**Background**

Growers of vegetables and bush fruit still carry full harvest crates out of the rows by hand. We make small farm machinery and sell it through dealers. We want to offer them a battery-driven, tracked crate carrier that follows the picker along the row without a driver.

**Goals**

- Carry 300 kg in three harvest crates, each 620 x 368 x 380 mm.
- Let crates slide on and off at either side and at the rear, with the load floor no more than 400 mm above the ground.
- Follow a walking picker at 2 to 8 m, at up to 1.1 m/s, and stop for obstacles ahead.
- Climb a 20 degree bank fully loaded, hold there with the power off, and turn on the spot.
- Work four hours of picking on a charge, driving half that time.
- Put an emergency stop within reach at both ends.
- Let dealers replace bearings and seals from trade stock, and tow a dead machine out of the row.

**Constraints**

- Lanes are 1.2 m wide; leave at least 100 mm on each side when driving.
- Overall length under 1.8 m, to stand across a farm trailer.
- Empty mass under 350 kg.
- At least 80 mm clear under the machine between its tracks.
- Mean ground pressure under 20 kPa when loaded.
- 48 V supply, installed load no more than 3.8 kW.
- Rain, mud and hosing down: IP55.
- 120 machines a year. The grower should pay about €18,000, so a machine may cost us €9,000 to build.
- We have the usual shop of this trade, for machining, sheet work, welding and painting. Regional suppliers offer castings, forgings, extrusions, mouldings, rubber goods, gears, springs and electronics.

The designer's answer:

**Three crates above two tracks**

The crates set the layout. If the bed hung low between the tracks, they would have to stand lengthwise, and three of 620 mm make 1,860 mm, over the length limit with nothing else on board. So they stand crosswise on a bed above the belts. The bed is 760 mm wide and 1,185 long, with its floor at 363 mm.

I budget 280 kg for the machine. My first sum of the pieces comes nearer 305, so I size everything for 610 kg loaded, or 5,980 N. The belts lie on the ground for 772 mm. At 180 mm wide they would press 5,980 / (2 x 772 x 180) = 21.5 kPa, which is too much. At 225 mm it is 17.2 kPa.

A 400 mm wide hull fills the space between the tracks and holds drives, power electronics and battery. Two cross tubes carry the tracks, 110 mm up, and leave 90 mm clear beneath. The control cabinet stands in front of the bed, where its sensors see the picker.

The tracks stand out beyond the bed, so a side board cannot hang down. It stops level, on the toes of its hinge lugs, with its underside at 337 mm. The highest point of the belt is at 324.

**Getting up the bank**

I take rolling resistance as a tenth of the weight. On 20 degrees each sprocket then needs 5,980 x (0.342 + 0.094) x 0.0955 / 2 = 125 N m. Turning on the spot takes about 114, and a tight turn on the bank about 200. Both are estimates that depend on the soil.

Read as rated output, the power limit allows two 1.8 kW motors and a 192 W converter. Each motor gives 3.8 N m at 4,500 rpm. A worm reducer is simple, but at about 70 % efficiency it would give 3.8 x 40.1 x 0.70 = 107 N m, which is too little. Two spur stages, 101:12 and 62:13, make 40.1 to 1. At 85 % they give 129 N m, 225 at the driver's current limit, and 1.12 m/s.

At that peak the final teeth carry 225 / 0.062 = 3,630 N. Over 24 mm of face at module 2, with a form factor of 3, that is about 230 MPa, so the gears are case-hardened 16MnCr5. The belt pulls 2,360 N. With 500 N left in the slack run, the sprocket loads its shaft with up to 3,360 N, 42.5 mm outside the outer bearing. The 30 mm shaft sees 3,360 x 42.5 / 2,651 = 54 MPa in bending, and the outer 6206 bearing up to 5.5 kN, the gear's push included, against a static rating of about 11.

A drive reaches 305 mm inward from the hull's wall, and the hull is 388 wide inside. Two cannot stand in line. I use the same unit on both sides and turn one over, so that the motors pass each other, one above the other. The gear cases are milled from aluminium plate, which needs no pattern or die for 240 a year.

A spring-applied 4 N m brake on each motor holds 4 x 40.1 = 160 N m at the sprocket, against 98 needed. The same brake would stop a dead machine from being towed, so four bolts uncouple the sprocket from its hub.

**Keeping the belts on and the wheels on the ground**

Each belt is bought endless, with steel cords, 42 central lugs at 60 mm and a 6 mm tread bar under each lug. The ten-tooth sprocket sits high at the front. Twin drums turn at the lower front and at the rear, and four rollers rock between them on a bogie. At its 10 degree stops, one roller axle stands 34 mm above the other.

Drums, rollers and sprockets are sand cast in ductile iron and then turned. A front drum weighs about 3.4 kg; from solid bar it would start at 16. Casting asks for 1.5 degrees of draft and 3 mm fillets. Bearings and shaft seals are catalogue sizes.

The hard case is a stone under one outer front drum that carries a whole side, 2,990 N. The stub axle's 25 mm shoulder lies 146.5 mm from that load: 2,990 x 146.5 / 1,534 = 286 MPa. S355 bar of 40 mm yields at 345, so shocks have little left. Before release the stub needs a stronger weldable steel, or a 30 mm seat for 6206 bearings, which brings it to about 170 MPa. With both drums bearing, the 25 mm shoulder sees 136 MPa.

The rear drums sit on a 20 x 42 mm arm that slides in a box beam. With the arm fully out, 2,990 x 174 / 5,880 gives 88 MPa at the beam's mouth. Two M12 rods push it out, and must not be bent when one drum bears alone. A collar with a 21 x 43 window therefore stops the arm's roll at 1/42 radian. The rods then move 0.8 mm in holes that leave them 1.25.

**Sheet, plate and tube**

At 120 a year I avoid tools for the bodywork. A cabinet mould at, say, €50,000 spread over 360 machines would add €139 to each before any material. Cabinet, bumper and hull are laser-cut, bent and welded steel, powder coated afterwards. The boards are welded tube with a thin panel. The bed's floor and the hull's covers are aluminium, to save mass.

**Following, stopping and staying dry**

Two ranging radios with antennas 380 mm apart find a beacon on the picker. A depth camera looks out through a tinted polycarbonate band, and five ultrasonic sensors watch the front and sides. One stop button sits on the cabinet's roof, the other behind the right rear post. One contact of each cuts the main contactor and the other drops both brakes.

Foam seals 3 mm thick are pulled down onto 2 mm spacers, so nobody can crush them. Hull and cabinet breathe through membrane vents under the deck. Power and signal leads rise through separate sealed entries, and no cable crosses a moving joint.

**Putting it together**

The drives are built on the bench and lowered into slots in the hull's sides, left one first. Then come the power electronics, battery and lid, the frame, the bumper, the cabinet and the bed. The track units go on last. With the rear drums drawn in 40 mm, the belts are levered on and tensioned with a spanner.

**Check against the brief**

The model that follows still lacks the rear sensors, the switches, the stronger front stubs and the bevelled floor edges named here, and cannot be released without them.

- Crates: met, three leave 38 mm along the bed.
- Payload: to be tested. Drives and axles are sized for it, except the front stubs under shock, and the bed's frame still needs a load test.
- Sliding off: met at the rear, where the gate stops leave 638 mm for crates of 620, to be tested at the sides. There the closed-up crates have 21 mm between the posts. The open board's end plate stands 15 mm above the floor and ends 11 mm from the front post, which leaves 21 - 11 = 10 mm beside it. A bed of 1,170 mm would leave 6 in all, and the front crate would have to ride up the plate. The open board's panel lies 4.5 mm below the floor, whose edge would catch a crate slid on. So 5 mm strips on the panel, bevelled at both ends, carry the crates 0.5 mm above the floor. They reach full height about 45 mm outside its edge, so a crate slid on with its outer end lifted by more than 0.5 x 575 / 45 = 6 mm still catches there. The outer edges of runners and feet must therefore be bevelled. The test must show whether pickers can keep it low enough.
- Load floor: met, 363 mm.
- Speed: met, 1.12 m/s by calculation.
- Following and obstacle stops: to be tested ahead. Guarding the rear and the boards: missed, nothing watches them. Ultrasonic sensors must cover the rear, and switches must block driving until boards and tailgate are shut. Their places, their leads and their inputs on the controller board have to be worked out.
- Climbing: to be tested. The sum gives 129 N m against 125, which is thin and rests on the assumed rolling resistance; tight turns there use the short-term peak. How long the motors can exceed 129 N m without overheating has to be worked out.
- Holding: to be tested. The brakes give 160 N m against 98, but the belts must also grip on a wet bank. Standing there takes a grip of tan 20° = 0.36, which a smooth tread may not find, so the belts have tread bars. They lie within the belt's 20 mm, and leave the 10 mm gap between belts and bumper as it is.
- Turning on the spot: to be tested on soil.
- Four hours: to be tested. At about 550 W on average, 2,400 Wh lasts 4.4 hours on level ground; turns and banks still have to be added to that sum.
- Emergency stops: met, one at each end.
- Service: bearings, shaft seals and towing met; the foam seals are cut from stock 3 mm sheet, to drawings that each dealer gets with the first machine. Motors, brakes and the bearings inside the reducers come out only after cabinet and bed are lifted off, and those bearings only with a press. Uncoupled, the machine has no brake, so the handbook has a rigid tow bar hitched before the bolts come out.
- Lane: met, 900 mm over the belts leaves 150 on each side. With both boards open the machine is 1,194 wide and fills the lane.
- Length: met, 1,619 mm over the rear stop button.
- Mass: met by the sum, about 305 kg, but over my own budget; to be weighed.
- Clearance: met, 90 mm under the cross tubes, and 84 once the tread bars have sunk in. The roller axles are lower, at 70 mm on level ground, so they end 3 mm inside the belts' edges, and stay over belts that can shift 3 mm sideways between their guides.
- Ground pressure: met, 17.2 kPa once the tread bars have sunk in.
- Supply: 48 V met. The rated outputs add up to 3.79 kW, but at 43 A each the motors draw 2 x 43 x 48 = 4,130 W. The buyer has to say whether the 3.8 kW counts that; if so, the driver must cap the power it draws, which makes the loaded climb slower but leaves its torque.
- IP55: to be tested.
- Cost: not costed. The untooled sheet work, the one drive for both sides and the bought belts serve it. Suppliers' prices and shop hours must be added up against the €9,000 before release.

design.py (build123d, millimetres) builds the pieces and their assembly, and ends with product, the parts list, where each made piece names the folder of its shop programs. Its other words: bodies: what moves as one, the first standing still; joins: how the copies of a body hold; joints: a tree, each at 0 in the pose drawn; stops: copies that meet at the end of a range; couples: gears, screws, belts and cables; rolls: how it runs on the floor; springs: their two ends; cables: drawn only; order: each copy with the way it comes from, and how far; show: about six seconds of the product at work; along: threaded on before the wire is fixed; carries: the load of its use; yearly: how many are made in a year; spec: the ratings, loads, sizes and flows of such a product; drives: what moves each axis; tools: tool points with their payload. Part 1 of 6:

FILE: design.py
"""Tracked auto-following farm transporter. x runs across (left is +x), y rearward from the cabinet's front face, z up."""

import math

from build123d import *


# ---- Tracks and wheels; a wheel's place is (y, z)
TRACK_X = 337.5  # middle of a track
TRACK_W, TRACK_T = 225, 20
TREAD_H, TREAD_GAP = 6, 30  # a bar across the tread under each lug; the belt bends in the gaps between them
CORD_DEPTH = 8.5  # the layer of steel cords, under the inner face, is the pitch line
LUG_COUNT, LUG_W, LUG_TIP_W, LUG_H, LUG_BASE, LUG_TOP = 42, 32, 26, 22, 44, 10  # drive lugs at 60 pitch, tapered to roll into the sprocket under load
GUIDE_X = 19  # from the track's middle to the faces that guide its lugs, at every wheel
SPROCKET_AT, SPROCKET_R = (220, 217), 87
SPROCKET_TEETH, SPROCKET_ROOT_R, SPROCKET_CREST_R, SPROCKET_TIP_W, SPROCKET_FLOOR_W = 10, 61, 86, 13, 21  # the teeth end under the turned rims, and stay round as cast
SPROCKET_W, SPROCKET_WEB, SPROCKET_RIM, SPROCKET_BOSS_D, SPROCKET_BOSS_Z = 100, 14, 6, 60, 19.5
DRIVE_HUB_D, DRIVE_HUB_L, DRIVE_FLANGE_D, DRIVE_FLANGE_T, DRIVE_PCD = 45, 64, 98, 10, 76
FRONT_AT, FRONT_R, FRONT_RIM = (350, 110), 90, 7
SKIRT_R, SKIRT_L = 77, 34  # the front drums are stepped down beside the lugs, where the sprocket's rims pass
REAR_AT, REAR_R, REAR_RIM = (1122, 130), 110, 5.5
WHEEL_FACE = 100  # outer faces of drums and rollers, from the track's middle
DRUM_WEB, DRUM_HUB_D, DRUM_HUB_L, DRUM_SEAT, DRUM_RIB = 5, 65, 60, 9, 12  # a rib keeps the two bearings apart
ROLLER_R, ROLLER_W, ROLLER_RIM, ROLLER_WEB, ROLLER_HUB_D = 58, 36, 9, 8, 59
ROLLER_NOSE, ROLLER_SEAT = 12, -4  # the hub stands out on the inner face, for its seal
GUIDE_R, GUIDE_T, GUIDE_HUB_D, GUIDE_PLAY = 54, 12, 56, 0.3  # guide wheels
DRAFT, CAST_FILLET = 1.5, 3
BOGIE_AT, BOGIE_SPAN, BOGIE_DROP, BOGIE_SWING = (745, 92), 196, 14, 10
LINK_X, LINK_T, LINK_END_R, LINK_TOP_R = 102, 5, 25, 22  # inner face, from the track's middle
PIN_D, PIN_END = 16, 109.5  # the bright ends of axles and pivot; they stay over a belt that has shifted 3 sideways
ROLLER_AXLE_D, ROLLER_COLLAR_D = 25, 28  # between the rollers
PIVOT_TUBE_D, PIVOT_TUBE_WALL, PIVOT_TUBE_L, NIPPLE_X = 30, 5, 197.6, 45
BUSH_D, BUSH_L, BUSH_FLANGE_D, BUSH_FLANGE_T = 22, 16, 28, 3

# ---- Ball bearings (bore, outside, width); circlips DIN 471 and 472 (groove, thickness, groove width, lug, ring width, gap, plier hole)
BEARING_6203, BEARING_6204, BEARING_6205, BEARING_6206 = (17, 40, 12), (20, 47, 14), (25, 52, 15), (30, 62, 16)
SHAFT_CLIP = {16: (15.2, 1, 1.1, 3.7, 2.2, 3.3, 1.7), 20: (19, 1.2, 1.3, 4, 2.6, 3.6, 2), 28: (26.6, 1.5, 1.6, 4.7, 3.2, 4, 2)}
BORE_CLIP = {47: (49.5, 1.75, 1.85, 6.4, 4.4, 7.3, 2.5)}
NEEDLE_HK1010 = (10, 14, 10)
OUTPUT_SEAL, DRUM_SEAL, ROLLER_SEAL, ROLLER_NOSE_SEAL, SEAL_W = (40, 62), (35, 52), (20, 47), (25, 40), 7  # shaft seals DIN 3760: shaft, bore
SLIP, GRIP = 0.02, 0.012  # off a shaft that a ring or hub slides onto; onto a journal that a ring is pressed onto (k6)
WHEEL_GRIP, BUSH_GRIP = 0.025, 0.04  # off a bore that turns with its outer rings (N7); onto a bush (r7)
END_PLAY = 0.2
OUTPUT_SEAT, COUNTER_SEAT = BEARING_6206[1] + SLIP, BEARING_6203[1] + SLIP  # H7: these outer rings stand still, and slide as far as the end play
NEEDLE_SEAT = NEEDLE_HK1010[1] - 0.03  # R7

# ---- Track frame and tensioner
CROSS_D, CROSS_WALL, CROSS_L = 40, 5, 495
CROSS_Y = (FRONT_AT[0], 945)
EYE_D, LAND_L, LAND_LEAD, ABUTMENT_D = 40, 11, 1.5, 32  # a seal's land ends in a lead-in, down to the face for the inner ring
STUB_PLUG_L, REAR_STUB_D, STUB_FLOAT = 45, 24.5, 3
STUB_BEVEL = 4  # the groove for the seam to the cross tube, which the weld fills
AXLE_THREAD, AXLE_PITCH, AXLE_THREAD_L, AXLE_WASHER = 16, 1.5, 28, (17, 40, 6)
CUP_L, CUP_FLOOR, CUP_BORE = 9, 4, 30
BEAM_W, BEAM_H, BEAM_WALL, BEAM_CORNER, BEAM_Z, BEAM_FRONT, BEAM_REAR = 30, 50, 3, 6, 163, 325, 958  # hollow section EN 10219
KEEL_T, KEEL_BOSS_R, KEEL_FLARE = 10, 29, 40
ARM_T, ARM_H, ARM_FRONT, ARM_HEAD_R = 20, 42, 830, 34
BEAM_COLLAR_W, BEAM_COLLAR_H, BEAM_COLLAR_T, ARM_PLAY = 40, 62, 8, 1
TENSION_IN, TENSION_OUT = 40, 10
STOP_PIN_Y, STOP_SLOT_W = 860, 15
SADDLE_T, SADDLE_W, BEAM_SADDLE_Y = 10, 96, 896  # a spanner swings between the second roller and the cross tube
ROD_D, ROD_PITCH, ROD_L, ROD_X, ROD_HOLE = 12, 1.75, 130, 32, 14.5  # a coarse hole to ISO 273: the rods only push, and the collar guides

# ---- Reducer, in its own frame: x from the output shaft to the countershaft, z inward from the hull's wall
DRIVE_TILT = 7  # the line of the shafts rises to the rear
FINAL_MODULE, FINAL_PINION, FINAL_WHEEL = 2, 13, 62
FIRST_MODULE, FIRST_PINION, FIRST_WHEEL = 1.25, 12, 101
SHIFT, BACKLASH = 0.4, 0.08
MOTOR_ANGLE = 41  # from the countershaft; the two motors pass each other
CASE_H, CASE_FLOOR, CASE_STEP = 64, 16, 45.5
ANVIL_HOLE = 16  # in the case's floor: the press's anvil reaches the countershaft's end
CASE_PLUG_SEAT, CASE_PLUG_DEPTH, CASE_PLUG_T, CASE_PLUG_PLAY = 22, 2, 1.5, 0.4  # the disc that closes it lies sunk in the hull face
FINAL_ROOM_D, PINION_ROOM_D, FIRST_ROOM_D, MOTOR_ROOM_D = 130, 48, 132, 36
CASE_LOBES = [((-10, -14), 62), ((118, -44), 32), None, ((-10, 14), 62)]  # centre and radius; the third lies round the motor
CASE_BOLTS = [(x, way * y) for x, y in ((36, 66), (85, 58), (128, 50)) for way in (1, -1)]
COVER_SCREWS = [(-49, 52.5), (-49, -52.5), (36, -66), (136, -56), (152, -8), (78, 78), (36, 70)]
COVER_DOWELS, JACKING_HOLES = [(112, -67), (10, 72)], [(55, 68), (148, -30)]
COVER_T, MOTOR_Z, BOSS_CORNER_R, DOWEL_TIGHT, DOWEL_FREE = 15, 108, 17, 5.98, 6.02
HOUSING_PILOT_D, HOUSING_FLANGE_D, HOUSING_FLANGE_T, HOUSING_PCD = 72, 100, 8, 86
HOUSING_NECK_D, HOUSING_HEAD_D, HOUSING_HEAD_L, HOUSING_BORE, HOUSING_END = 55, 75, 33, 42, -119
OUTER_BEARING_Z, INNER_BEARING_Z, SHAFT_MIDDLE_D, SHAFT_INNER_END = -109, -1, 36, 46
SLEEVE_D, SHIELD_D, SHIELD_T = OUTPUT_SEAL[0], 72, 3
SPROCKET_THREAD, SPROCKET_THREAD_L = 20, 30
FINAL_TEETH_Z, FINAL_PINION_Z, FIRST_TEETH_Z, FIRST_PINION_Z = (18, 42), (17, 44), (47.5, 61.5), (46.5, 62)
FINAL_WHEEL_BORE, FIRST_WHEEL_BORE, FINAL_SHRINK, FIRST_SHRINK = 28, 20, 0.045, 0.03  # shrunk on, they hold 400 and 120 N m before their keys bear
PINION_NECK_D, PINION_SLEEVE_D, PINION_SLEEVE_Z, PINION_BORE_L, COUNTER_SHOULDER_D = 12.5, 30, (74, 104), 27, 22.5
PINION_CONE_L = 7  # the hob runs out over neck and cone
PINION_RUNOUT_D = 8  # the broach runs out into this cross hole
# Keys DIN 6885: width, height, length, depth in the shaft, depth in the hub
SPROCKET_KEY, FINAL_KEY, FIRST_KEY, MOTOR_KEY, BRAKE_KEY = (8, 7, 56, 4, 3.3), (8, 7, 25, 4, 3.3), (6, 6, 14, 3.5, 2.8), (6, 6, 20, 3.5, 2.8), (5, 5, 16, 3, 2.3)
# Motor with the standard 80 flange: spigot 70, shaft 19, four M6 on 90
MOTOR_SQUARE, MOTOR_SPIGOT, MOTOR_SHAFT, MOTOR_SHAFT_L, MOTOR_PCD, MOTOR_L, MOTOR_D, MOTOR_FLANGE_T = 80, 70, 19, 30, 90, 145, 78, 8
TERMINAL_BOX, TERMINAL_BOX_Z, STATOR_D, STATOR_BORE, STATOR_Z, ENCODER_BORE = (60, 40, 50), 70, 70, 42, (25, 115), 8
BRAKE_D, BRAKE_L, BRAKE_PCD, BRAKE_BORE, BRAKE_FLANGE, BRAKE_DISC, BRAKE_PLATE, BRAKE_HUB_D, BRAKE_HUB_L = 87, 42.3, 72, 14, 6, 6, 5, 24, 18
ENCODER_D, ENCODER_L, ENCODER_SPAN = 40, 10, 50

# ---- Seals
FOAM_T, FOAM_FITTED, SPACER_HOLE = 3, 2, 12.5  # closed-cell foam, drawn free; a steel spacer in each of its holes stops the squeeze at a third
ACCESS_LAP, ACCESS_T, PRESS_STUD_L = 22, 3, 16  # covers over access openings; an opening is (width, height, studs along, studs across)
ENTRY_HOLE, POWER_ENTRY, SIGNAL_ENTRY, LAMP_ENTRY = 30, (60, 255), (-60, 255), (-60, 44)
POWER_LEADS, SIGNAL_LEADS = [(0, -6, 10), (0, 6, 10), (-8, 0, 4)], [(5, 5, 5), (5, -5, 5), (-5, -5, 5), (-5, 5, 5)]  # x, y and diameter in an entry
LAMP_LEADS = [(5, 5, 5), (-5, 5, 5), (0, -5.5, 11), (10, -3, 5)]
VENT_THREAD, VENT_HEAD_H, HULL_VENT_AT, CABINET_VENT_AT = 12, 7, (0, 180), (60, 44)  # hull and cabinet breathe into the sheltered room under the deck

# ---- Hull
HULL_X, HULL_FRONT, HULL_NOSE_R, HULL_BOTTOM = 200, 142, 80, 130
HULL_REAR, HULL_TOP, HULL_SIDE_T, BELLY_T, HULL_EAR_Y, SILL_Z = 1060, 331.5, 6, 3, 30, 118
TIE_W, TIE_T, TIE_Y, LID_SCREW_X = 30, 6, (127, 450), (-180, -60, 60, 180)
LID_T, ROOF_T, DOOR_T, DOOR_X, DOOR_LIP = 4, 1.5, 2, 184, 20
HULL_ACCESS_Y, HULL_ACCESS = 659, (340, 254, 5, 3)  # straight above every nut and terminal of driver, contactor, fuse and battery
SADDLE_SPANS = ((45, 30), (28, 25))  # half the width of each saddle at its root and at its foot
TOW_EYE_AT, TOW_EYE_R, TOW_EYE_D, FRONT_EYE_AT, FRONT_EYE_D = (1088, 160), 30, 26, (5, 310), 22  # for towing and lashing
SEALANT_GAP = 1  # round a drive's flange and its slot filler
PAD_D, PAD_L = 20, 12  # tapped for the bolts of frame and bumper
DOOR_SCREWS = [(way * 165, z) for way in (1, -1) for z in (155, 232, 310)]
BATTERY_W, BATTERY_L, BATTERY_H, TRAY_T, TRAY_H, TRAY_LEDGE, BATTERY_ROOM = 270, 420, 170, 2, 45, 35, 3
STRAP_T, STRAP_W, STRAP_Y, STRAP_STUD_X, STRAP_END_X, BATTERY_PAD_T, BATTERY_PAD_FITTED, BATTERY_PAD_X = 3, 60, 750, 158, 168, 10, 7, 100
BATTERY_SCREWS, BATTERY_GRIP_Z, BATTERY_PLUG_Z, BATTERY_PLUG, PLUG_NOSE = [(100, 60), (-100, 60)], 120, 135, (56, 42, 30), (40, 15, 20)
DRIVER_AT, DRIVER_SIZE, DRIVER_HOLES = (-72, 578), (190, 120, 48), (172, 72)
CONTACTOR_AT, CONTACTOR_SPAN, FUSE_AT, FUSE_SPAN = (104, 558), 70, (112, 614), 90
CONTACTOR_H, FUSE_H, FLANGE_T, POST_H, POLE_SPAN = 60, 30, 6, 10, 30

# ---- Green frame and bumper
TUBE_W, TUBE_H, TUBE_WALL = 40, 20, 2  # cross members
RAIL_W, SHIM_T = 15, 2  # hull, frame and bumper are welded to about a millimetre, so they nest with a gap that is shimmed at each bolt
FRAME_TOP, RAIL_REAR = 355, 1210
RAIL_BOLT_Y, BUMPER_BOLT_Y, CROSS_MEMBER_Y = (620, 830, 1035), (50, 100), (488, 830, 1160, 1480)
BEARER, BEARER_WALL, BEARER_Y = 15, 1.5, 365  # under the front edge of the floor
EDGE_RAIL, EDGE_RAIL_X = 25, 337.5
SLEEVES, FLOOR_BOSS_D = {6: (10, 1.5), 10: (16, 2.5)}, 16  # for each bolt that goes through a tube: diameter, wall
TAIL_INNER, TAIL_OUTER, TAIL_BOTTOM, TAIL_Y, TAIL_T = 186, 333, 262, 1492, 6
REFLECTOR_AT, BUFFER_AT, BUFFER_L = (270, 295), (305, 278), 25
BUMPER_X, BUMPER_FRONT, BUMPER_END, BUMPER_R, BUMPER_BOTTOM, BUMPER_TOP, BUMPER_T = 380, -32, 220, 75, 280, 375, 3
TRACK_ROOM = 10  # the bumper's ends are cut back to clear the tracks
BUMPER_ARM_T, BUMPER_ARM_REAR, DECK_RIB_H, MAT_INSET = 5, 280, 20, 10
LAMP_X, LAMP_Z, LAMP_W, LAMP_H, LAMP_PITCH, LAMP_SET_BACK = 156, 333, 125, 46, 37, 3
LAMP_DEPTH, LAMP_SCREW_SPAN = 34, 70

# ---- Cabinet
CAB_X, CAB_DEPTH, CAB_CHAMFER, CAB_TOP, CAB_ROOF_R, CAB_T, CAB_BEND = 340, 310, 70, 775, 38, 1.5, 2
CAB_BASE_W, CAB_BASE_T = 24, 3
CAB_STUDS = [(way * x, y) for way in (1, -1) for x, y in ((250, 12.5), (327.5, 85), (290, 297.5))] + [(0, 12.5)]
CAB_ACCESS_Z, CAB_ACCESS = 656, (540, 114, 5, 2)  # in the back, above the headboard
BAND_Z, BAND_H, BAND_WAIST_H, BAND_WAIST_X, BAND_FLARE_X, BAND_END, BAND_T, BAND_LAP = 696, 88, 66, 45, 90, 222, 2, 12
TAPE_T = 1  # it gives as the band grows with heat
SONAR_PITCH, SONAR_Z, SIDE_SONAR_Y, SONAR_BEZEL_D, SONAR_THREAD = 224, 439, 114, 36, 30
ANTENNA_X, ANTENNA_Y, ANTENNA_H, ANTENNA_BASE_D, ANTENNA_BASE_H, ANTENNA_THREAD = 190, 110, 58, 28, 19, 12
STOP_Y, STOP_HEAD_D, STOP_PROUD = 66, 60, 7
STOP_RISE, STOP_TRAVEL, WELL_D, WELL_T, WELL_DRAIN = 39, 5, 100, 2, (0, 38)  # the button stands in a drained well, with room for the fingers that twist it
SPIGOT_D, SPIGOT_WALL, SPIGOT_L = 8, 1, 20
HATCH_Y, HATCH_Z, HATCH_W, HATCH_H, HATCH_T, HATCH_GAP = 153.5, 550.5, 131, 133, 2, 3
HATCH_LAP, HINGE_D, HINGE_L, HINGE_SPAN, HATCH_SWING = 15, 6, 40, 80, 157
HATCH_PIN, HATCH_PIN_L, HINGE_PLAY = 3, 32, 0.5
MAGNET_D, MAGNET_L, PUSH_BARREL_L, PUSH_PRESS, PUSH_TRAVEL = 10, 28, 42, 1.8, 14  # the hatch has no handle: pressed, it is pushed open
SWITCH_BOX_DEPTH = 45
ISOLATOR_AT, RESET_AT, CHARGE_AT, PUSH_LATCH_AT = (0, 19), (-23, -31), (23, -31), (-39, -4)  # from the hatch's middle
SHELF_Z, SHELF_W, SHELF_DEPTH, SHELF_T = 682, 500, 66, 3
CAMERA_SIZE, RADIO_SIZE, RECEIVER_X, MODULE_Y = (124, 29, 26), (56, 40, 22), -110, 28
MOUNT_D, MOUNT_H, MOUNT_STUD_L, MOUNT_AT = 20, 20, 18, [(x, y) for x in (250, -250) for y in (78, 200)]
PLATE_W, PLATE_DEPTH, PLATE_Y, PLATE_T = 530, 156, 139, 5
BOARD_AT, BOARD_SIZE, BOARD_HOLES, STANDOFF_H = (-155, 139), (150, 100, 1.6), [(x, y) for x in (-70, 0, 70) for y in (45, -45)], 10
BOARD_PLUGS = {name: (x, 41) for name, x in (("supply", 57), ("stop loop", 43), ("contactor", 29), ("left brake", 15), ("right brake", -15), ("left lamp", -29), ("right lamp", -43), ("reset", -57))}
BOARD_PLUGS |= {f"sonar {k + 1}": (x, -41) for k, x in enumerate((12, -14, -29, -44, -59))} | {f"radio {k + 1}": (x, -41) for k, x in enumerate((57, 42, 27))}
BOARD_PLUGS |= {"rear stop": (43, 30), "driver bus": (63, -2), "computer bus": (63, -18), "charge pilot": (-63, -8)}
COMPUTER_AT, COMPUTER_SIZE = (10, 139), (110, 100, 42)
CONVERTER_AT, CONVERTER_SIZE, AUX_FUSE_AT, AUX_FUSE_SIZE = (160, 110), (74, 70, 32), (160, 185), (44, 20, 24)
EAR, EAR_T = 7, 3  # from a module's side to its screw

# ---- Bed
BED_X, BED_FRONT, BED_REAR, BED_TOP, BOARD_BOTTOM = 380, 315, 1500, 570, 356
FLOOR_T, FLOOR_GAP, PANEL_T, BOARD_WALL = 4, 1.5, 1.5, 1.5
POST_W, POST_D, POST_WALL, FOOT_T, FOOT_L, FOOT_W = 50, 30, 2, 8, 150, 40
FOOT_BOLTS, FLOOR_BOLT_Y, FOOT_DRAIN = (45, 135), (567.5, 907.5, 1247.5), (365, 12)  # the drain's x and diameter
FLOOR_RIB_W, FLOOR_RIB_L, FLOOR_RIB_Y = 15, 620, (BEARER_Y, *CROSS_MEMBER_Y[:3], 1468)  # strips under the floor bring it level with the feet
BOARD_GAP, END_PLATE_T, STILE_W, STILE_FROM_MIDDLE, CROSS_STILE_X = 3, 8, 45, 299.5, 110
STRIP_W, STRIP_L, STRIP_T, STRIP_BEVEL, STRIP_PITCH, STRIP_Z = 15, 200, 5, 10, 160, 466  # an open board's panel lies 4.5 below the floor; its slide strips end 0.5 above
BLOCK_L, BLOCK_W, BLOCK_H, BLOCK_PITCH, BLOCK_SLOT_W, BLOCK_SLOT_SPAN, BLOCK_BACK = 130, 30, 26, 330, 22, 70, 12
HINGE_PIN, HINGE_PIN_L, SIDE_HINGE_R, SIDE_HINGE_DROP, SIDE_LUG_T, BLOCK_BOLT_Z = 8, 50, 8, 11, 10, 339
BLOCK_BOLT_SPAN, BLOCK_SKIN, TOE_L, TOE_LEAD = 111, 3, 16, 3
BOARD_SWING = 90  # an open board stands level, above the track, on the toes of its lugs
GATE_HINGE_AT, GATE_HINGE_X, GATE_EAR_T, GATE_BOSS_R = (1510, 345), 160, 6, 9
GATE_STOP_W, GATE_STOP_H, GATE_STOP_T, GATE_STOP_Z = 11, 40, 8, 540
LATCH_Z, LATCH_PLATE_W, LATCH_PLATE_H, LATCH_PLATE_T, LATCH_PLATE_TOP = 551, 28, 50, 8, 566
HANDLE_D, HANDLE_WALL, HANDLE_BEND_R, HANDLE_Y = 16, 2, 24, 280
LATCH_BITE, LATCH_TRAVEL, LATCH_SCREWS, LATCH_ACCESS_D = 6, 10, ((-9, -23), (9, -23)), 8.5
BOLT_SHANK_L, BOLT_BEVEL = 14, 22  # the bevel in degrees
LATCH_PIVOT, LATCH_PIN, LATCH_EAR_T, LATCH_EAR_R, BOLT_HOLE, BOLT_RISE = (307, 372), 6, 4, 7, 19, 2  # the handle rocks on its lower end, so its bolt rises a little
COLLAR_D, COLLAR_HOLE, COLLAR_T, COLLAR_SLEEVE_D, SPRING_D, SPRING_WIRE, SPRING_FREE = 24.5, 25, 7, 20, 24, 1.3, 35
BUTTON_Z, BUTTON_W, BUTTON_T, BUTTON_ARM, BUTTON_TAIL, BUTTON_ANGLE = 406, 18, 8, 60, 43, 41
BUTTON_SWING, KEEPER_T, KEEPER_FROM_STUD, KEEPER_FINGER, KEEPER_TOP = 48, 10, 14, 14, 448
STATION_Z, STATION_SIZE, STATION_SPAN, STATION_HEAD_D, STATION_LEAD_HOLE = 521, (44, 52, 48), 70, 40, 8  # a second stop button, behind the right rear post
CRATE_L, CRATE_W, CRATE_H, CRATE_PITCH, CRATE_RIB_PITCH, CRATE_PANEL_W, CRATE_PANEL_T = 620, 368, 380, 371, 52, 210, 32

# ---- Metric fasteners
# Fittings for a panel: thread, pitch, length behind the panel, nut across flats, nut height
SONAR, ANTENNA, STOP_BUTTON = (SONAR_THREAD, 1.5, 32, 36, 5), (ANTENNA_THREAD, 1, 14, 17, 4), (22, 1.5, 47, 27, 6)
ISOLATOR, RESET_BUTTON, CHARGE_SOCKET, PUSH_LATCH = (40, 1.5, 50, 46, 6), (19, 1, 30, 22, 3), (20, 1, 18, 23, 3), (12, 1, 12, 17, 4)
VENT = (VENT_THREAD, 1.5, 10, 17, 4)
PITCH = {3: 0.5, 4: 0.7, 5: 0.8, 6: 1, 8: 1.25, 10: 1.5, 12: 1.75}
CLEAR = {3: 3.4, 4: 4.5, 5: 5.5, 6: 6.6, 8: 9, 10: 11, 12: 13.5}
FLATS = {6: 10, 8: 13, 10: 16, 12: 18, 16: 24, 20: 30}
CAP_HEAD = {3: (5.5, 2.5), 4: (7, 3), 5: (8.5, 4), 6: (10, 5), 8: (13, 6)}  # diameter, key
BUTTON_HEAD = {4: (7.6, 2.2, 2.5), 6: (10.5, 3.3, 4), 8: (14, 4.4, 5)}  # diameter, height, key
HEX_HEAD = {8: 5.3, 10: 6.4}
COUNTERSINK = {8: 17.92}  # ISO 10642
NUT = {12: 10.8}
LOCK_NUT = {6: (5.2, 7), 8: (6.8, 9.2), 12: (10.8, 14.4), 16: (14.8, 19.6), 20: (18, 24)}  # hexagon, whole height
WASHER = {6: (6.4, 12, FOAM_FITTED), 8: (8.4, 16, 0.5), 10: (10.5, 20, SHIM_T), 20: (21, 37, 3)}  # M8: wave washer

SIDES = (1, -1)  # left, right
LOW, HIGH = (Align.CENTER, Align.CENTER, Align.MIN), (Align.CENTER, Align.CENTER, Align.MAX)
CUT = Mode.SUBTRACT


def polar(r, angle, centre=(0, 0)):
    return centre[0] + r * math.cos(math.radians(angle)), centre[1] + r * math.sin(math.radians(angle))


def grid(w, h, centre=(0, 0)):
    """The corners of a pattern, or its two ends if h is 0."""
    return [(centre[0] + a * w / 2, centre[1] + b * h / 2) for a in SIDES for b in (SIDES if h else (0,))]


# ---- Sizes that follow from the others
WHEELS = [(SPROCKET_AT, SPROCKET_R), (FRONT_AT, FRONT_R), (REAR_AT, REAR_R)]
DRUM_W = WHEEL_FACE - GUIDE_X
DRUM_BEARING_Z = (DRUM_SEAT, DRUM_SEAT + BEARING_6205[2] + DRUM_RIB)
EYE_L, DRUM_STACK = 2 * (GUIDE_X + DRUM_SEAT), GUIDE_X + DRUM_BEARING_Z[1] + BEARING_6205[2]  # the outer end of a drum's bearings
ROLLER_X = WHEEL_FACE - ROLLER_W
ROLLER_STACK = ROLLER_X + ROLLER_SEAT + 2 * BEARING_6204[2]
ROLLER_AT = [(BOGIE_AT[0] + way * BOGIE_SPAN / 2, BOGIE_AT[1] - BOGIE_DROP) for way in (-1, 1)]
KEEL_BOTTOM = BOGIE_AT[1] + polar(math.hypot(BOGIE_SPAN / 2, BOGIE_DROP), BOGIE_SWING - math.degrees(math.atan2(BOGIE_DROP, BOGIE_SPAN / 2)))[1] + ROLLER_COLLAR_D / 2
ARM_SADDLE_Y = BEAM_REAR + TENSION_IN + SADDLE_T / 2
HULL_INSIDE, HULL_FLOOR = HULL_X - HULL_SIDE_T, HULL_BOTTOM + BELLY_T
COUNTER_AT = (FINAL_MODULE * (FINAL_PINION + FINAL_WHEEL) / 2, 0)
MOTOR_AT = polar(FIRST_MODULE * (FIRST_PINION + FIRST_WHEEL) / 2, MOTOR_ANGLE, COUNTER_AT)
CASE_LOBES[2] = (MOTOR_AT, 50)
HOUSING_SCREWS = [polar(HOUSING_PCD / 2, 30 + 60 * k) for k in range(6)]
MOTOR_SCREWS = [polar(MOTOR_PCD / 2, 45 + 90 * k) for k in range(4)]
BRAKE_SCREWS = [polar(BRAKE_PCD / 2, 120 * k) for k in range(3)]
SPROCKET_Z = HULL_INSIDE - TRACK_X
SPROCKET_HUB_Z = (SPROCKET_Z + SPROCKET_BOSS_Z + 0.5 - DRIVE_HUB_L, SPROCKET_Z + SPROCKET_BOSS_Z + 0.5)
DRIVE_FLANGE_Z = (SPROCKET_Z - SPROCKET_WEB / 2 - DRIVE_FLANGE_T, SPROCKET_Z - SPROCKET_WEB / 2)
DRIVE_BOLTS = [polar(DRIVE_PCD / 2, 45 + 90 * k) for k in range(4)]
ENCODER_SCREWS = [(0, way * ENCODER_SPAN / 2) for way in SIDES]
NEEDLE_Z = CASE_STEP - 0.3 - NEEDLE_HK1010[2]
COUNTER_BEARING_Z = (CASE_FLOOR - BEARING_6203[2], CASE_H)
SPROCKET_KEY_Z, FINAL_KEY_Z, FIRST_KEY_Z, MOTOR_KEY_Z = sum(SPROCKET_HUB_Z) / 2, FINAL_TEETH_Z[1] - 13.5, FIRST_TEETH_Z[0] + 8, PINION_SLEEVE_Z[1] - 13
PINION_RUNOUT_Z = MOTOR_KEY_Z - (MOTOR_KEY[2] - MOTOR_KEY[0]) / 2
BRAKE_Z, BRAKE_KEY_Z = MOTOR_Z + MOTOR_L, BRAKE_FLANGE + BRAKE_HUB_L / 2
LID_TOP = HULL_TOP + FOAM_FITTED + LID_T
RAIL_X, RAIL_Z = HULL_X + SHIM_T + RAIL_W / 2, FRAME_TOP - TUBE_H - TUBE_W / 2
BUMPER_ARM_X = RAIL_X + RAIL_W / 2 + SHIM_T  # its inner face
STRAP_H = TRAY_T + BATTERY_H + BATTERY_PAD_FITTED
CAB_BOTTOM = BUMPER_TOP + FOAM_FITTED
PLATE_TOP = BUMPER_TOP + MOUNT_H + PLATE_T
WELL_FLOOR = CAB_TOP + STOP_PROUD - STOP_RISE
SWITCH_X = CAB_X - CAB_T - SWITCH_BOX_DEPTH
HATCH_HINGE = (CAB_X + HATCH_GAP + HATCH_T / 2, HATCH_Y + HATCH_W / 2 + HINGE_D / 2 + 1)
HATCH_OPENING = (HATCH_W - 2 * HATCH_LAP, HATCH_H - 2 * HATCH_LAP)
BED_MIDDLE, FLOOR_TOP = (BED_FRONT + BED_REAR) / 2, FRAME_TOP + FOOT_T
POST_X, POST_BOTTOM = BED_X - POST_W / 2, FRAME_TOP + FOOT_T
BOARD_T, BOARD_H = TUBE_H + PANEL_T, BED_TOP - BOARD_BOTTOM
BOARD_RAIL_Z = (BOARD_BOTTOM + TUBE_W / 2, BED_TOP - TUBE_W / 2)
SIDE_L = BED_REAR - BED_FRONT - 2 * (POST_D + BOARD_GAP + END_PLATE_T)
HEAD_L = 2 * (BED_X - POST_W)
GATE_L = HEAD_L - 2 * BOARD_GAP
BLOCK_Y = [BED_FRONT + BLOCK_L / 2 + k * BLOCK_PITCH for k in range(4)]
BLOCK_BOLT_Y = [y + way * BLOCK_BOLT_SPAN / 2 for y in BLOCK_Y for way in (-1, 1)]
FOOT_BOLT_Y = [BED_FRONT + y for y in FOOT_BOLTS] + [BED_REAR - y for y in FOOT_BOLTS]
SIDE_HINGE_AT = (BED_X - SIDE_HINGE_R, BOARD_BOTTOM - SIDE_HINGE_DROP)
HANDLE_TIP, BOLT_L = BED_FRONT + POST_D, BOARD_GAP + LATCH_BITE
COLLAR_Y = BED_FRONT + POST_D - POST_WALL  # the collar rests on the post's rear wall
LATCH_SWING = round(math.degrees(math.asin(LATCH_TRAVEL / (LATCH_Z + COLLAR_SLEEVE_D / 2 - LATCH_PIVOT[1]))), 2)
SPRING_L = COLLAR_Y - COLLAR_T - BED_FRONT
DRIVER_STUDS = grid(*DRIVER_HOLES, DRIVER_AT) + grid(CONTACTOR_SPAN, 0, CONTACTOR_AT) + grid(FUSE_SPAN, 0, FUSE_AT)
STRAP_STUDS, STATION_STUDS = grid(2 * STRAP_STUD_X, 0, (0, STRAP_Y)), [(0, way * STATION_SPAN / 2) for way in SIDES]
MODULE_SCREWS = [p for at, size in ((COMPUTER_AT, COMPUTER_SIZE), (CONVERTER_AT, CONVERTER_SIZE), (AUX_FUSE_AT, AUX_FUSE_SIZE)) for p in grid(size[0] + 2 * EAR, 0, at)]
STANDOFFS = [(BOARD_AT[0] + x, BOARD_AT[1] + y) for x, y in BOARD_HOLES]
SHELF_MODULES = [(0, CAMERA_SIZE), (ANTENNA_X, RADIO_SIZE), (-ANTENNA_X, RADIO_SIZE), (RECEIVER_X, RADIO_SIZE)]
SHELF_SCREWS = [p for x, size in SHELF_MODULES for p in grid(size[0] - 2 * EAR, 0, (x, MODULE_Y))]


# ================================================================ sketches that several pieces use
def tangents(circles):
    """Direction (degrees) from each centre to where the band round the circles leaves it; counter-clockwise."""
    pairs = zip(circles, circles[1:] + circles[:1])
    return [math.degrees(math.atan2(b[1] - a[1], b[0] - a[0]) - math.acos((ra - rb) / math.dist(a, b))) for (a, ra), (b, rb) in pairs]


def wrapped(circles, grow=0):
    """The outline of a band drawn tight round circles ((x, y), r), listed counter-clockwise."""
    leave = tangents(circles)
    with BuildSketch() as sketch:
        with BuildLine():
            for k, (centre, r) in enumerate(circles):
                following, radius = circles[(k + 1) % len(circles)]
                CenterArc(centre, r + grow, leave[k - 1], (leave[k] - leave[k - 1]) % 360)
                Line(polar(r + grow, leave[k], centre), polar(radius + grow, leave[k], following))
        make_face()
    return sketch.sketch


def folded(points, t, radius):
    """The section of a bent sheet; the points follow its outer face, which turns left at each."""
    with BuildSketch() as sketch:
        with BuildLine():
            FilletPolyline(*points, radius=radius + t)
            offset(amount=t, side=Side.LEFT)
        make_face()
    return sketch.sketch


def outline(points):
    """A polygon through (x, y), or (x, y, corner radius)."""
    with BuildSketch() as sketch:
        with BuildLine():
            Polyline(*[p[:2] for p in points], close=True)
        make_face()
        for x, y, r in (p for p in points if len(p) == 3):
            fillet(sketch.vertices().sort_by_distance((x, y, 0))[0], r)
    return sketch.sketch


def chamfered(profile):
    """A turned profile of (diameter, z) with its chamfers, given as (diameter, z, size), drawn out."""
    points = []
    for k, (d, z, *size) in enumerate(profile):
        for d2, z2, *_ in (profile[k - 1], profile[(k + 1) % len(profile)]) if size else ():
            share = size[0] / math.hypot((d2 - d) / 2, z2 - z)
            points.append((d + (d2 - d) * share, z + (z2 - z) * share))
        points += [] if size else [(d, z)]
    return points


def half_section(profile):
    return Plane.XZ * outline([(d / 2, z) for d, z in chamfered(profile)])


def groove_section(grooves):
    """Grooves (from diameter, to diameter, z, width), to be revolved."""
    with BuildSketch(Plane.XZ) as sketch:
        for d0, d1, z, width in grooves:
            with Locations((min(d0, d1) / 2, z)):
                Rectangle(abs(d1 - d0) / 2, width, align=Align.MIN)
    return sketch.sketch


def clip_groove(table, d, z, way):
    """The groove for a circlip that bears on the face at z and lies on that side of it."""
    groove, _, width = table[d][:3]
    return d + math.copysign(1, d - groove), groove, z if way > 0 else z - width, width


def thread_relief(d, z, way):
    return d + 1, d - 2.3, z if way > 0 else z - 2.5, 2.5


def tube_section(w, h, wall, corner=None):
    """Precision tube EN 10305-5, unless the outer corner is given."""
    corner = corner or 1.5 * wall
    with BuildSketch() as sketch:
        RectangleRounded(w, h, corner)
        RectangleRounded(w - 2 * wall, h - 2 * wall, corner - wall, mode=CUT)
    return sketch.sketch


def keyway(key, d, z):
    """Where a key lies in a shaft of that diameter along z, on its +x side."""
    return Plane(origin=(d / 2 - key[3], 0, z), x_dir=(0, 0, 1), z_dir=(1, 0, 0))


def tip_diameter(module, teeth, shift):
    return module * (teeth + 2 + 2 * shift)


def root_diameter(module, teeth, shift):
    return module * (teeth - 2.5 + 2 * shift)


def gear_section(module, teeth, shift):
    """Involute teeth of 20 degrees, the first on +x."""
    pressure = math.radians(20)
    base, tip, root = module * teeth / 2 * math.cos(pressure), tip_diameter(module, teeth, shift) / 2, root_diameter(module, teeth, shift) / 2
    at_base = (math.pi / 2 + 2 * shift * math.tan(pressure) - BACKLASH / module) / teeth + math.tan(pressure) - pressure
    radii = [max(base, root) + (tip - max(base, root)) * (k / 4) ** 1.5 for k in range(5)]
    flank = [(r, math.degrees(at_base - math.tan(a := math.acos(base / r)) + a)) for r in radii]
    edges = []
    for middle in (360 * k / teeth for k in range(teeth)):
        foot, head = flank[0][1], flank[-1][1]
        for way in SIDES:
            edges.append(Edge.make_spline([Vector(*polar(r, middle + way * a)) for r, a in flank]))
            if root < base:
                edges.append(Edge.make_line(polar(root, middle + way * foot), polar(base, middle + way * foot)))
        edges.append(Edge.make_three_point_arc(*[polar(tip, middle + a) for a in (-head, 0, head)]))
        edges.append(Edge.make_three_point_arc(*[polar(root, middle + a) for a in (foot, 180 / teeth, 360 / teeth - foot)]))
    return Face(Wire(edges))


def on_hull(side, x, y):
    """Where a point of that side's reducer lies on the hull's wall, as (y, z)."""
    return polar(-side * y, DRIVE_TILT + 90, polar(x, DRIVE_TILT, SPROCKET_AT))


# ================================================================ tracks and wheels
def lug_places(shift=0):
    """The lugs' places on the inner face, evenly spaced along the cords; one lies in the sprocket's foremost pocket. They can be shifted by a part of the pitch."""
    leave, runs = tangents(WHEELS), []
    for k, (centre, r) in enumerate(WHEELS):
        following, radius = WHEELS[(k + 1) % 3]
        runs.append((centre, r, leave[k - 1], math.radians((leave[k] - leave[k - 1]) % 360) * (r + CORD_DEPTH), True))
        runs.append((centre, r, leave[k], math.dist(polar(r, leave[k], centre), polar(radius, leave[k], following)), False))
    whole = sum(run[3] for run in runs)
    first = math.radians((DRIVE_TILT + 180 - 180 / SPROCKET_TEETH - leave[-1]) % 360) * (SPROCKET_R + CORD_DEPTH)
    places = []
    for s in ((first + whole * (k + shift) / LUG_COUNT) % whole for k in range(LUG_COUNT)):
        for centre, r, angle, length, curved in runs:
            if 0 <= s < length:
                angle += math.degrees(s / (r + CORD_DEPTH)) * curved
                places.append(Location(polar(0 if curved else s, angle + 90, polar(r, angle, centre)), angle + 90))
            s -= length
    return places


def make_track():
    """Bought from a track maker, who cures it round on a drum, with its steel cords and cross plies inside. Tread bars lie under the lugs; the lugs narrow toward their tips, and so find their way between the guides."""
    sunk = 3
    with BuildPart() as lug:
        root = LUG_BASE / 2 + sunk * (LUG_BASE - LUG_TOP) / 2 / LUG_H
        extrude(outline([(-root, -sunk), (root, -sunk), (LUG_TOP / 2, LUG_H, 4), (-LUG_TOP / 2, LUG_H, 4)]), LUG_W / 2, both=True)
        half = [(-sunk, LUG_W / 2), (0, LUG_W / 2), (LUG_H, LUG_TIP_W / 2)]
        extrude(Plane.YZ * outline(half + [(y, -z) for y, z in half[::-1]]), LUG_BASE, both=True, mode=Mode.INTERSECT)
    with BuildPart() as track:
        with BuildSketch():
            add(wrapped(WHEELS, TRACK_T))
            add(wrapped(WHEELS), mode=CUT)
            with Locations(*[place * Pos(0, -TRACK_T, 0) for place in lug_places(0.5)]):
                Rectangle(TREAD_GAP, 2 * TREAD_H, mode=CUT)
        extrude(amount=TRACK_W / 2, both=True)
        with Locations(*lug_places()):
            add(lug.part)
    return track.part


def lean(height):
    """What the draft adds to a cast wall's radius over that height."""
    return height * math.tan(math.radians(DRAFT))


DRUM_BORE = BEARING_6205[1] - 8


def rear_drum_section(stock=0):
    """Half a drum: rim, web and hub, with stock on the faces that are turned."""
    mouth, hub, bore = REAR_R - REAR_RIM, DRUM_HUB_D / 2, DRUM_BORE / 2 - stock
    return outline([(bore - lean(DRUM_HUB_L) * bool(stock), -stock), (REAR_R + stock + lean(DRUM_W) * bool(stock), -stock), (REAR_R + stock, DRUM_W + stock), (mouth + lean(stock), DRUM_W + stock),
                    (mouth - lean(DRUM_W - DRUM_WEB), DRUM_WEB, CAST_FILLET), (hub + lean(DRUM_HUB_L - DRUM_WEB), DRUM_WEB, CAST_FILLET), (hub, DRUM_HUB_L), (bore, DRUM_HUB_L)])


def front_drum_section(stock=0):
    """The rim stands on one side of its web, and the skirt that guides the lugs on the other."""
    mouth, hub, bore, skirt, web = FRONT_R - FRONT_RIM, DRUM_HUB_D / 2, DRUM_BORE / 2 - stock, SKIRT_R - FRONT_RIM, SKIRT_L + DRUM_WEB
    waist = [(bore - lean(SKIRT_L), SKIRT_L)] * bool(stock)
    return outline([(bore, -stock), (hub - lean(stock), -stock), (hub + lean(SKIRT_L), SKIRT_L, CAST_FILLET), (skirt - lean(SKIRT_L), SKIRT_L, CAST_FILLET), (skirt + lean(stock), -stock),
                    (SKIRT_R - lean(SKIRT_L + stock), -stock), (SKIRT_R, SKIRT_L, CAST_FILLET), (FRONT_R + stock + lean(DRUM_W - SKIRT_L) * bool(stock), SKIRT_L), (FRONT_R + stock, DRUM_W + stock),
                    (mouth + lean(stock), DRUM_W + stock), (mouth - lean(DRUM_W - web), web, CAST_FILLET), (hub + lean(DRUM_HUB_L - web), web, CAST_FILLET), (hub, DRUM_HUB_L), (bore, DRUM_HUB_L), *waist])


def seat_profile(d, mouth, shoulder, bore):
    """The bore that grips an outer ring and a seal, from its mouth to the smaller bore behind its shoulder."""
    return [(d + 1.4, mouth), (d - WHEEL_GRIP, mouth + math.copysign(0.7, shoulder - mouth)), (d - WHEEL_GRIP, shoulder), (bore, shoulder)]


DRUM_INSIDE = seat_profile(BEARING_6205[1], DRUM_HUB_L, DRUM_BEARING_Z[1], DRUM_BORE) + seat_profile(BEARING_6205[1], 0, DRUM_BEARING_Z[1] - DRUM_RIB, DRUM_BORE)[::-1]


def drum(section, r):
    with BuildPart() as wheel:
        revolve(Plane.XZ * section, Axis.Z)
        chamfer(wheel.edges().filter_by(GeomType.CIRCLE).filter_by(lambda e: abs(e.radius - r) < 0.01), 1)
        revolve(half_section([(0, DRUM_HUB_L), *DRUM_INSIDE, (0, 0)]), Axis.Z, mode=CUT)
    return wheel.part


def make_front_drum():
    return drum(front_drum_section(), FRONT_R)


def make_rear_drum():
    return drum(rear_drum_section(), REAR_R)


def roller_section(stock=0):
    """Half a roller, hollowed from both faces, with stock on the faces that are turned."""
    mouth, hub, deep, bore = ROLLER_R - ROLLER_RIM, ROLLER_HUB_D / 2, (ROLLER_W - ROLLER_WEB) / 2, ROLLER_NOSE_SEAL[1] / 2 - 1 - stock
    half = [(hub + lean(deep), deep, CAST_FILLET), (mouth - lean(deep), deep, CAST_FILLET), (mouth + lean(stock), -stock), (ROLLER_R + stock, -stock)]
    inner, outer = ([(bore, -out - stock), (hub - lean(out + stock), -out - stock), *half] for out in (ROLLER_NOSE, 0))
    crown = [(ROLLER_R + stock + lean(ROLLER_W / 2), ROLLER_W / 2)] * bool(stock)
    waist = [(bore - lean(ROLLER_W / 2 + ROLLER_NOSE), ROLLER_W / 2)] * bool(stock)
    return outline(inner + crown + [(r, ROLLER_W - z, *rest) for r, z, *rest in outer[::-1]] + waist)


ROLLER_INSIDE = seat_profile(BEARING_6204[1], ROLLER_W, ROLLER_SEAT, 0)[:3] + seat_profile(ROLLER_NOSE_SEAL[1], -ROLLER_NOSE, ROLLER_SEAT, 0)[2::-1]
ROLLER_GROOVE = clip_groove(BORE_CLIP, BEARING_6204[1], ROLLER_STACK - ROLLER_X, 1)


def make_roller():
    with BuildPart() as roller:
        revolve(Plane.XZ * roller_section(), Axis.Z)
        chamfer(roller.edges().filter_by(GeomType.CIRCLE).filter_by(lambda e: abs(e.radius - ROLLER_R) < 0.01), 2)
        revolve(half_section([(0, ROLLER_W), *ROLLER_INSIDE, (0, -ROLLER_NOSE)]), Axis.Z, mode=CUT)
        revolve(groove_section([ROLLER_GROOVE]), Axis.Z, mode=CUT)
    return roller.part


GUIDE_L = ROLLER_X - ROLLER_NOSE - GUIDE_X - GUIDE_PLAY
GUIDE_WHEEL = [(ROLLER_AXLE_D + GUIDE_PLAY, 0, 0.4), (2 * GUIDE_R - 24, 0), (2 * GUIDE_R, 4), (2 * GUIDE_R, GUIDE_T, 1), (GUIDE_HUB_D + 6, GUIDE_T), (GUIDE_HUB_D, GUIDE_T + 3), (GUIDE_HUB_D, GUIDE_L, 0.5),
               (ROLLER_AXLE_D + GUIDE_PLAY, GUIDE_L, 0.4)]


def make_guide_wheel():
    """Turns loose beside the lugs, just clear of the belt, and passes their side thrust to the roller's hub, whose seal it shields"""
    with BuildPart() as wheel:
        revolve(half_section(GUIDE_WHEEL), Axis.Z)
    return wheel.part

def sprocket_section(stock=0):
    """Half of web, tooth ring, guide flanges and rims, with stock on the faces that are turned."""
    ring, flange, mouth, end, web = SPROCKET_ROOT_R + CAST_FILLET, GUIDE_X + SPROCKET_RIM, SPROCKET_R - SPROCKET_RIM, SPROCKET_W / 2, SPROCKET_WEB / 2
    half = [(ring, web, CAST_FILLET), (ring + lean(flange - web), flange, 2), (mouth - lean(end - flange), flange, CAST_FILLET), (mouth + lean(stock), end + stock), (SPROCKET_R + stock, end + stock)]
    boss = [(0, SPROCKET_BOSS_Z + stock), (SPROCKET_BOSS_D / 2 - lean(stock), SPROCKET_BOSS_Z + stock), (SPROCKET_BOSS_D / 2 + lean(SPROCKET_BOSS_Z - web), web, CAST_FILLET)]
    crown = [(SPROCKET_R + stock + lean(end), 0)] * bool(stock)
    pad = [(DRIVE_FLANGE_D / 2 + 1, -web), (DRIVE_FLANGE_D / 2 + 1 - stock, -web - stock)] * bool(stock)
    return outline(boss + half + crown + [(r, -z, *rest) for r, z, *rest in half[::-1]] + pad + [(0, -web - stock)])


def sprocket_pockets(r):
    """The room between the teeth, out to that radius."""
    step, crest = 360 / SPROCKET_TEETH, SPROCKET_CREST_R
    tip, floor = math.degrees(math.asin(SPROCKET_TIP_W / 2 / crest)), math.degrees(math.asin(SPROCKET_FLOOR_W / 2 / SPROCKET_ROOT_R))
    corners = [(SPROCKET_ROOT_R, floor - step / 2), (crest, -tip), (crest, tip), (SPROCKET_ROOT_R, step / 2 - floor)]
    with BuildPart() as pockets:
        Cylinder(r, GUIDE_X, align=LOW)
        teeth = outline([(*polar(at, k * step + a), 4) for k in range(SPROCKET_TEETH) for at, a in corners])
        extrude(Plane.XY.offset(GUIDE_X) * teeth, GUIDE_X, dir=(0, 0, -1), taper=DRAFT, mode=CUT)
        fillet(pockets.faces().sort_by(Axis.Z)[-1].inner_wires().edges(), 2)
        mirror(about=Plane.XY)
    return pockets.part


def make_sprocket():
    """Its teeth are wider than the lugs, between two flanges."""
    with BuildPart() as sprocket:
        revolve(Plane.XZ * sprocket_section(), Axis.Z)
        Hole(DRIVE_HUB_D / 2)
        for r, size in ((SPROCKET_R, 1.5), (DRIVE_HUB_D / 2, 0.5)):
            chamfer(sprocket.edges().filter_by(GeomType.CIRCLE).filter_by(lambda e: abs(e.radius - r) < 0.01), size)
        add(sprocket_pockets(SPROCKET_R + 10), mode=CUT)
        with Locations(*DRIVE_BOLTS):
            Hole(5)
    return sprocket.part


DRIVE_HUB = [(BEARING_6206[0], SPROCKET_HUB_Z[0], 0.5), (DRIVE_HUB_D, SPROCKET_HUB_Z[0], 0.5), (DRIVE_HUB_D, DRIVE_FLANGE_Z[0]), (DRIVE_FLANGE_D, DRIVE_FLANGE_Z[0], 0.5), (DRIVE_FLANGE_D, DRIVE_FLANGE_Z[1], 0.5),
             (DRIVE_HUB_D - 0.08, DRIVE_FLANGE_Z[1]), (DRIVE_HUB_D - 0.08, SPROCKET_HUB_Z[1], 0.8), (BEARING_6206[0], SPROCKET_HUB_Z[1], 0.5)]


def make_drive_hub():
    """With the four bolts out, the sprocket turns free on its greased barrel, and the machine, hitched to a rigid bar first, can be pushed or towed without power"""
    with BuildPart() as hub:
        revolve(half_section(DRIVE_HUB), Axis.Z)
        with Locations((0, 0, SPROCKET_HUB_Z[0])):
            Box(BEARING_6206[0] / 2 + SPROCKET_KEY[4], SPROCKET_KEY[0], DRIVE_HUB_L, align=(Align.MIN, Align.CENTER, Align.MIN), mode=CUT)
            with Locations(*DRIVE_BOLTS):
                Cylinder(CLEAR[10] / 2, DRIVE_HUB_L, align=LOW, mode=CUT)
    return hub.part


# ================================================================ bogies
def mirrored(half):
    """A profile that is the same on both sides of z = 0, from the half that runs from the middle to the end."""
    return [(d, -z, *rest) for d, z, *rest in half[::-1]] + half


PIN_FIT, PIN_PRESS = PIN_D - 0.05, PIN_D + 0.04
PIN_GROOVES = [clip_groove(SHAFT_CLIP, PIN_D, way * (LINK_X + LINK_T), way) for way in SIDES]
ROLLER_AXLE = mirrored([(ROLLER_COLLAR_D, GUIDE_X - GUIDE_PLAY), (ROLLER_AXLE_D, GUIDE_X - GUIDE_PLAY), (ROLLER_AXLE_D, ROLLER_X + ROLLER_SEAT, 0.8), (BEARING_6204[0] - SLIP, ROLLER_X + ROLLER_SEAT),
                        (BEARING_6204[0] - SLIP, LINK_X, 0.5), (PIN_PRESS, LINK_X), (PIN_PRESS, LINK_X + LINK_T + 0.5), (PIN_FIT, LINK_X + LINK_T + 1), (PIN_FIT, PIN_END, 0.2), (0, PIN_END)])
ROLLER_AXLE_GROOVES = PIN_GROOVES + [clip_groove(SHAFT_CLIP, BEARING_6204[0], way * ROLLER_STACK, way) for way in SIDES]
BOGIE_PIN = mirrored([(PIN_FIT, PIN_END, 0.2), (0, PIN_END)])


def make_roller_axle():
    with BuildPart() as axle:
        revolve(half_section(ROLLER_AXLE), Axis.Z)
        revolve(groove_section(ROLLER_AXLE_GROOVES), Axis.Z, mode=CUT)
    return axle.part


def make_bogie_pin():
    with BuildPart() as pin:
        revolve(half_section(BOGIE_PIN), Axis.Z)
        revolve(groove_section(PIN_GROOVES), Axis.Z, mode=CUT)
    return pin.part


def make_bogie_link():
    ends = [(way * BOGIE_SPAN / 2, -BOGIE_DROP) for way in (-1, 1)]
    with BuildPart() as link:
        with BuildSketch():
            add(wrapped([(ends[0], LINK_END_R), (ends[1], LINK_END_R), ((0, 0), LINK_TOP_R)]))
            with Locations((0, 0), *ends):
                Circle(PIN_D / 2, mode=CUT)
        extrude(amount=LINK_T / 2, both=True)
    return link.part


def make_pivot_tube():
    """Reamed through for its two bushes"""
    with BuildPart() as tube:
        Cylinder(PIVOT_TUBE_D / 2, PIVOT_TUBE_L)
        Hole(BUSH_D / 2)
        with Locations(Location((0, 0, NIPPLE_X), (-90, 0, 0))):
            Cylinder(3, PIVOT_TUBE_D, align=LOW, mode=CUT)
    return tube.part


# ================================================================ track frames and tensioners
def threaded_end(seat_d, z):
    """From a seat that ends just short of z, over the thread for the nut, to the axis."""
    return [(seat_d, z - 0.5, 0.5), (AXLE_THREAD, z - 0.5), (AXLE_THREAD, z + AXLE_THREAD_L, 1.2), (0, z + AXLE_THREAD_L)]


def seal_land(z):
    """From a shoulder on the tube's diameter to the face at z, which an inner ring bears on."""
    return [(EYE_D, z - LAND_L, 1), (DRUM_SEAL[0], z - LAND_L), (DRUM_SEAL[0], z - LAND_LEAD), (ABUTMENT_D, z)]


def stub_profile(shoulder, seat_d):
    """z runs outward from the track's middle; the nut lies as far beyond it as the shoulder before it."""
    tube_end, plug_d, z = CROSS_L / 2 - TRACK_X, CROSS_D - 2 * CROSS_WALL - 0.3, shoulder[-1][1]
    return [(0, tube_end - STUB_PLUG_L), (plug_d, tube_end - STUB_PLUG_L, 1.5), (plug_d, tube_end), (CROSS_D, tube_end, STUB_BEVEL), *shoulder, (seat_d, z), *threaded_end(seat_d, -z)]


FRONT_STUB, REAR_STUB = stub_profile(seal_land(-DRUM_STACK), BEARING_6205[0] - SLIP), stub_profile([(CROSS_D, -KEEL_T / 2, 0.5)], REAR_STUB_D)
IDLER_SEAT_D = BEARING_6205[0] - 2 * SLIP
IDLER_AXLE = mirrored(threaded_end(IDLER_SEAT_D, DRUM_STACK))
AXLE_EYE = mirrored([*seal_land(EYE_L / 2), (BEARING_6205[0], EYE_L / 2, 0.6)])
SEAL_CUP = [(AXLE_THREAD + 0.1, 0), (ABUTMENT_D, 0), (DRUM_SEAL[0], LAND_LEAD), (DRUM_SEAL[0], CUP_L, 0.5), (CUP_BORE, CUP_L, 0.5), (CUP_BORE, CUP_FLOOR), (AXLE_THREAD + 0.1, CUP_FLOOR)]
BEARING_SPACER = [(BEARING_6205[0] + 0.2, 0, 0.5), (ABUTMENT_D, 0), (ABUTMENT_D, DRUM_RIB), (BEARING_6205[0] + 0.2, DRUM_RIB, 0.5)]


def make_front_stub():
    with BuildPart() as stub:
        revolve(half_section(FRONT_STUB), Axis.Z)
        revolve(groove_section([thread_relief(AXLE_THREAD, DRUM_STACK - 0.5, 1)]), Axis.Z, mode=CUT)
    return stub.part


def make_rear_stub():
    with BuildPart() as stub:
        revolve(half_section(REAR_STUB), Axis.Z)
        revolve(groove_section([thread_relief(AXLE_THREAD, KEEL_T / 2 - 0.5, 1)]), Axis.Z, mode=CUT)
    return stub.part


def make_idler_axle():
    with BuildPart() as axle:
        revolve(half_section(IDLER_AXLE), Axis.Z)
        revolve(groove_section([thread_relief(AXLE_THREAD, way * (DRUM_STACK - 0.5), way) for way in SIDES]), Axis.Z, mode=CUT)
    return axle.part


def make_axle_washer():
    """Thick enough to bridge the keel's slot."""
    bore, outside, t = AXLE_WASHER
    with BuildPart() as washer:
        Cylinder(outside / 2, t, align=LOW)
        Hole(bore / 2)
    return washer.part


def make_seal_cup():
    """The washer under a drum's nut; the outer seal runs on it."""
    with BuildPart() as cup:
        revolve(half_section(SEAL_CUP), Axis.Z)
    return cup.part


def make_bearing_spacer():
    with BuildPart() as spacer:
        revolve(half_section(BEARING_SPACER), Axis.Z)
    return spacer.part


def make_axle_eye():
    """Reamed after welding."""
    with BuildPart() as eye:
        revolve(half_section(AXLE_EYE), Axis.Z)
    return eye.part


def make_cross_tube():
    with BuildPart() as tube:
        Cylinder(CROSS_D / 2, CROSS_L)
        Hole(CROSS_D / 2 - CROSS_WALL)
    return tube.part


def make_track_beam():
    with BuildPart() as beam:
        extrude(tube_section(BEAM_W, BEAM_H, BEAM_WALL, BEAM_CORNER), BEAM_REAR - BEAM_COLLAR_T - BEAM_FRONT)
        with Locations(Location((0, 0, STOP_PIN_Y - BEAM_FRONT), (0, 90, 0))):
            Hole(HINGE_PIN / 2)
    return beam.part


def make_beam_collar():
    """Stands astride the keel on the beam's mouth, and keeps the tension arm upright when only one of its drums bears."""
    with BuildPart() as collar:
        with BuildSketch():
            RectangleRounded(BEAM_COLLAR_W, BEAM_COLLAR_H, BEAM_CORNER)
            Rectangle(ARM_T + ARM_PLAY, ARM_H + ARM_PLAY, mode=CUT)
            Rectangle(KEEL_T + 0.2, BEAM_COLLAR_H, align=(Align.CENTER, Align.MAX), mode=CUT)
        extrude(amount=BEAM_COLLAR_T)
    return collar.part


def make_keel():
    """Hangs under the beam; the roller axles stop against its lower edge. The front eye locates it, and a slot takes the rear stub wherever welding has left it."""
    top, eye_z, pivot_r, drop = BEAM_Z - BEAM_H / 2, FRONT_AT[1], PIVOT_TUBE_D / 2 + KEEL_T, KEEL_BOTTOM - BOGIE_AT[1]
    foot = polar(pivot_r, KEEL_FLARE - 90)
    flare = foot[0] + (drop - foot[1]) / math.tan(math.radians(KEEL_FLARE))  # bears the whole side's weight on the outer rollers alone
    with BuildPart() as keel:
        with BuildSketch() as sketch:
            with Locations((BEAM_FRONT, KEEL_BOTTOM)):
                Rectangle(BEAM_REAR - BEAM_FRONT, top - KEEL_BOTTOM, align=Align.MIN)
            with Locations(*[(y, eye_z) for y in CROSS_Y]):
                Circle(KEEL_BOSS_R)
                Rectangle(2 * KEEL_BOSS_R, top - eye_z, align=(Align.CENTER, Align.MIN))
            with Locations(BOGIE_AT):
                Circle(pivot_r)
                add(outline([(-foot[0], foot[1]), foot, (flare, drop), (-flare, drop)]))
            split(bisect_by=Plane.XZ.offset(-top))
            fillet(sketch.vertices().filter_by(lambda v: abs(v.Y - KEEL_BOTTOM) < 0.01), 8)
            with Locations(FRONT_AT):
                Circle(EYE_D / 2 + 0.1, mode=CUT)
            with Locations((CROSS_Y[1], eye_z)):
                SlotCenterToCenter(2 * STUB_FLOAT, REAR_STUB_D + 0.5, mode=CUT)
            with Locations(BOGIE_AT):
                Circle(PIVOT_TUBE_D / 2 + 0.1, mode=CUT)
        extrude(amount=KEEL_T / 2, both=True)
    return keel.part
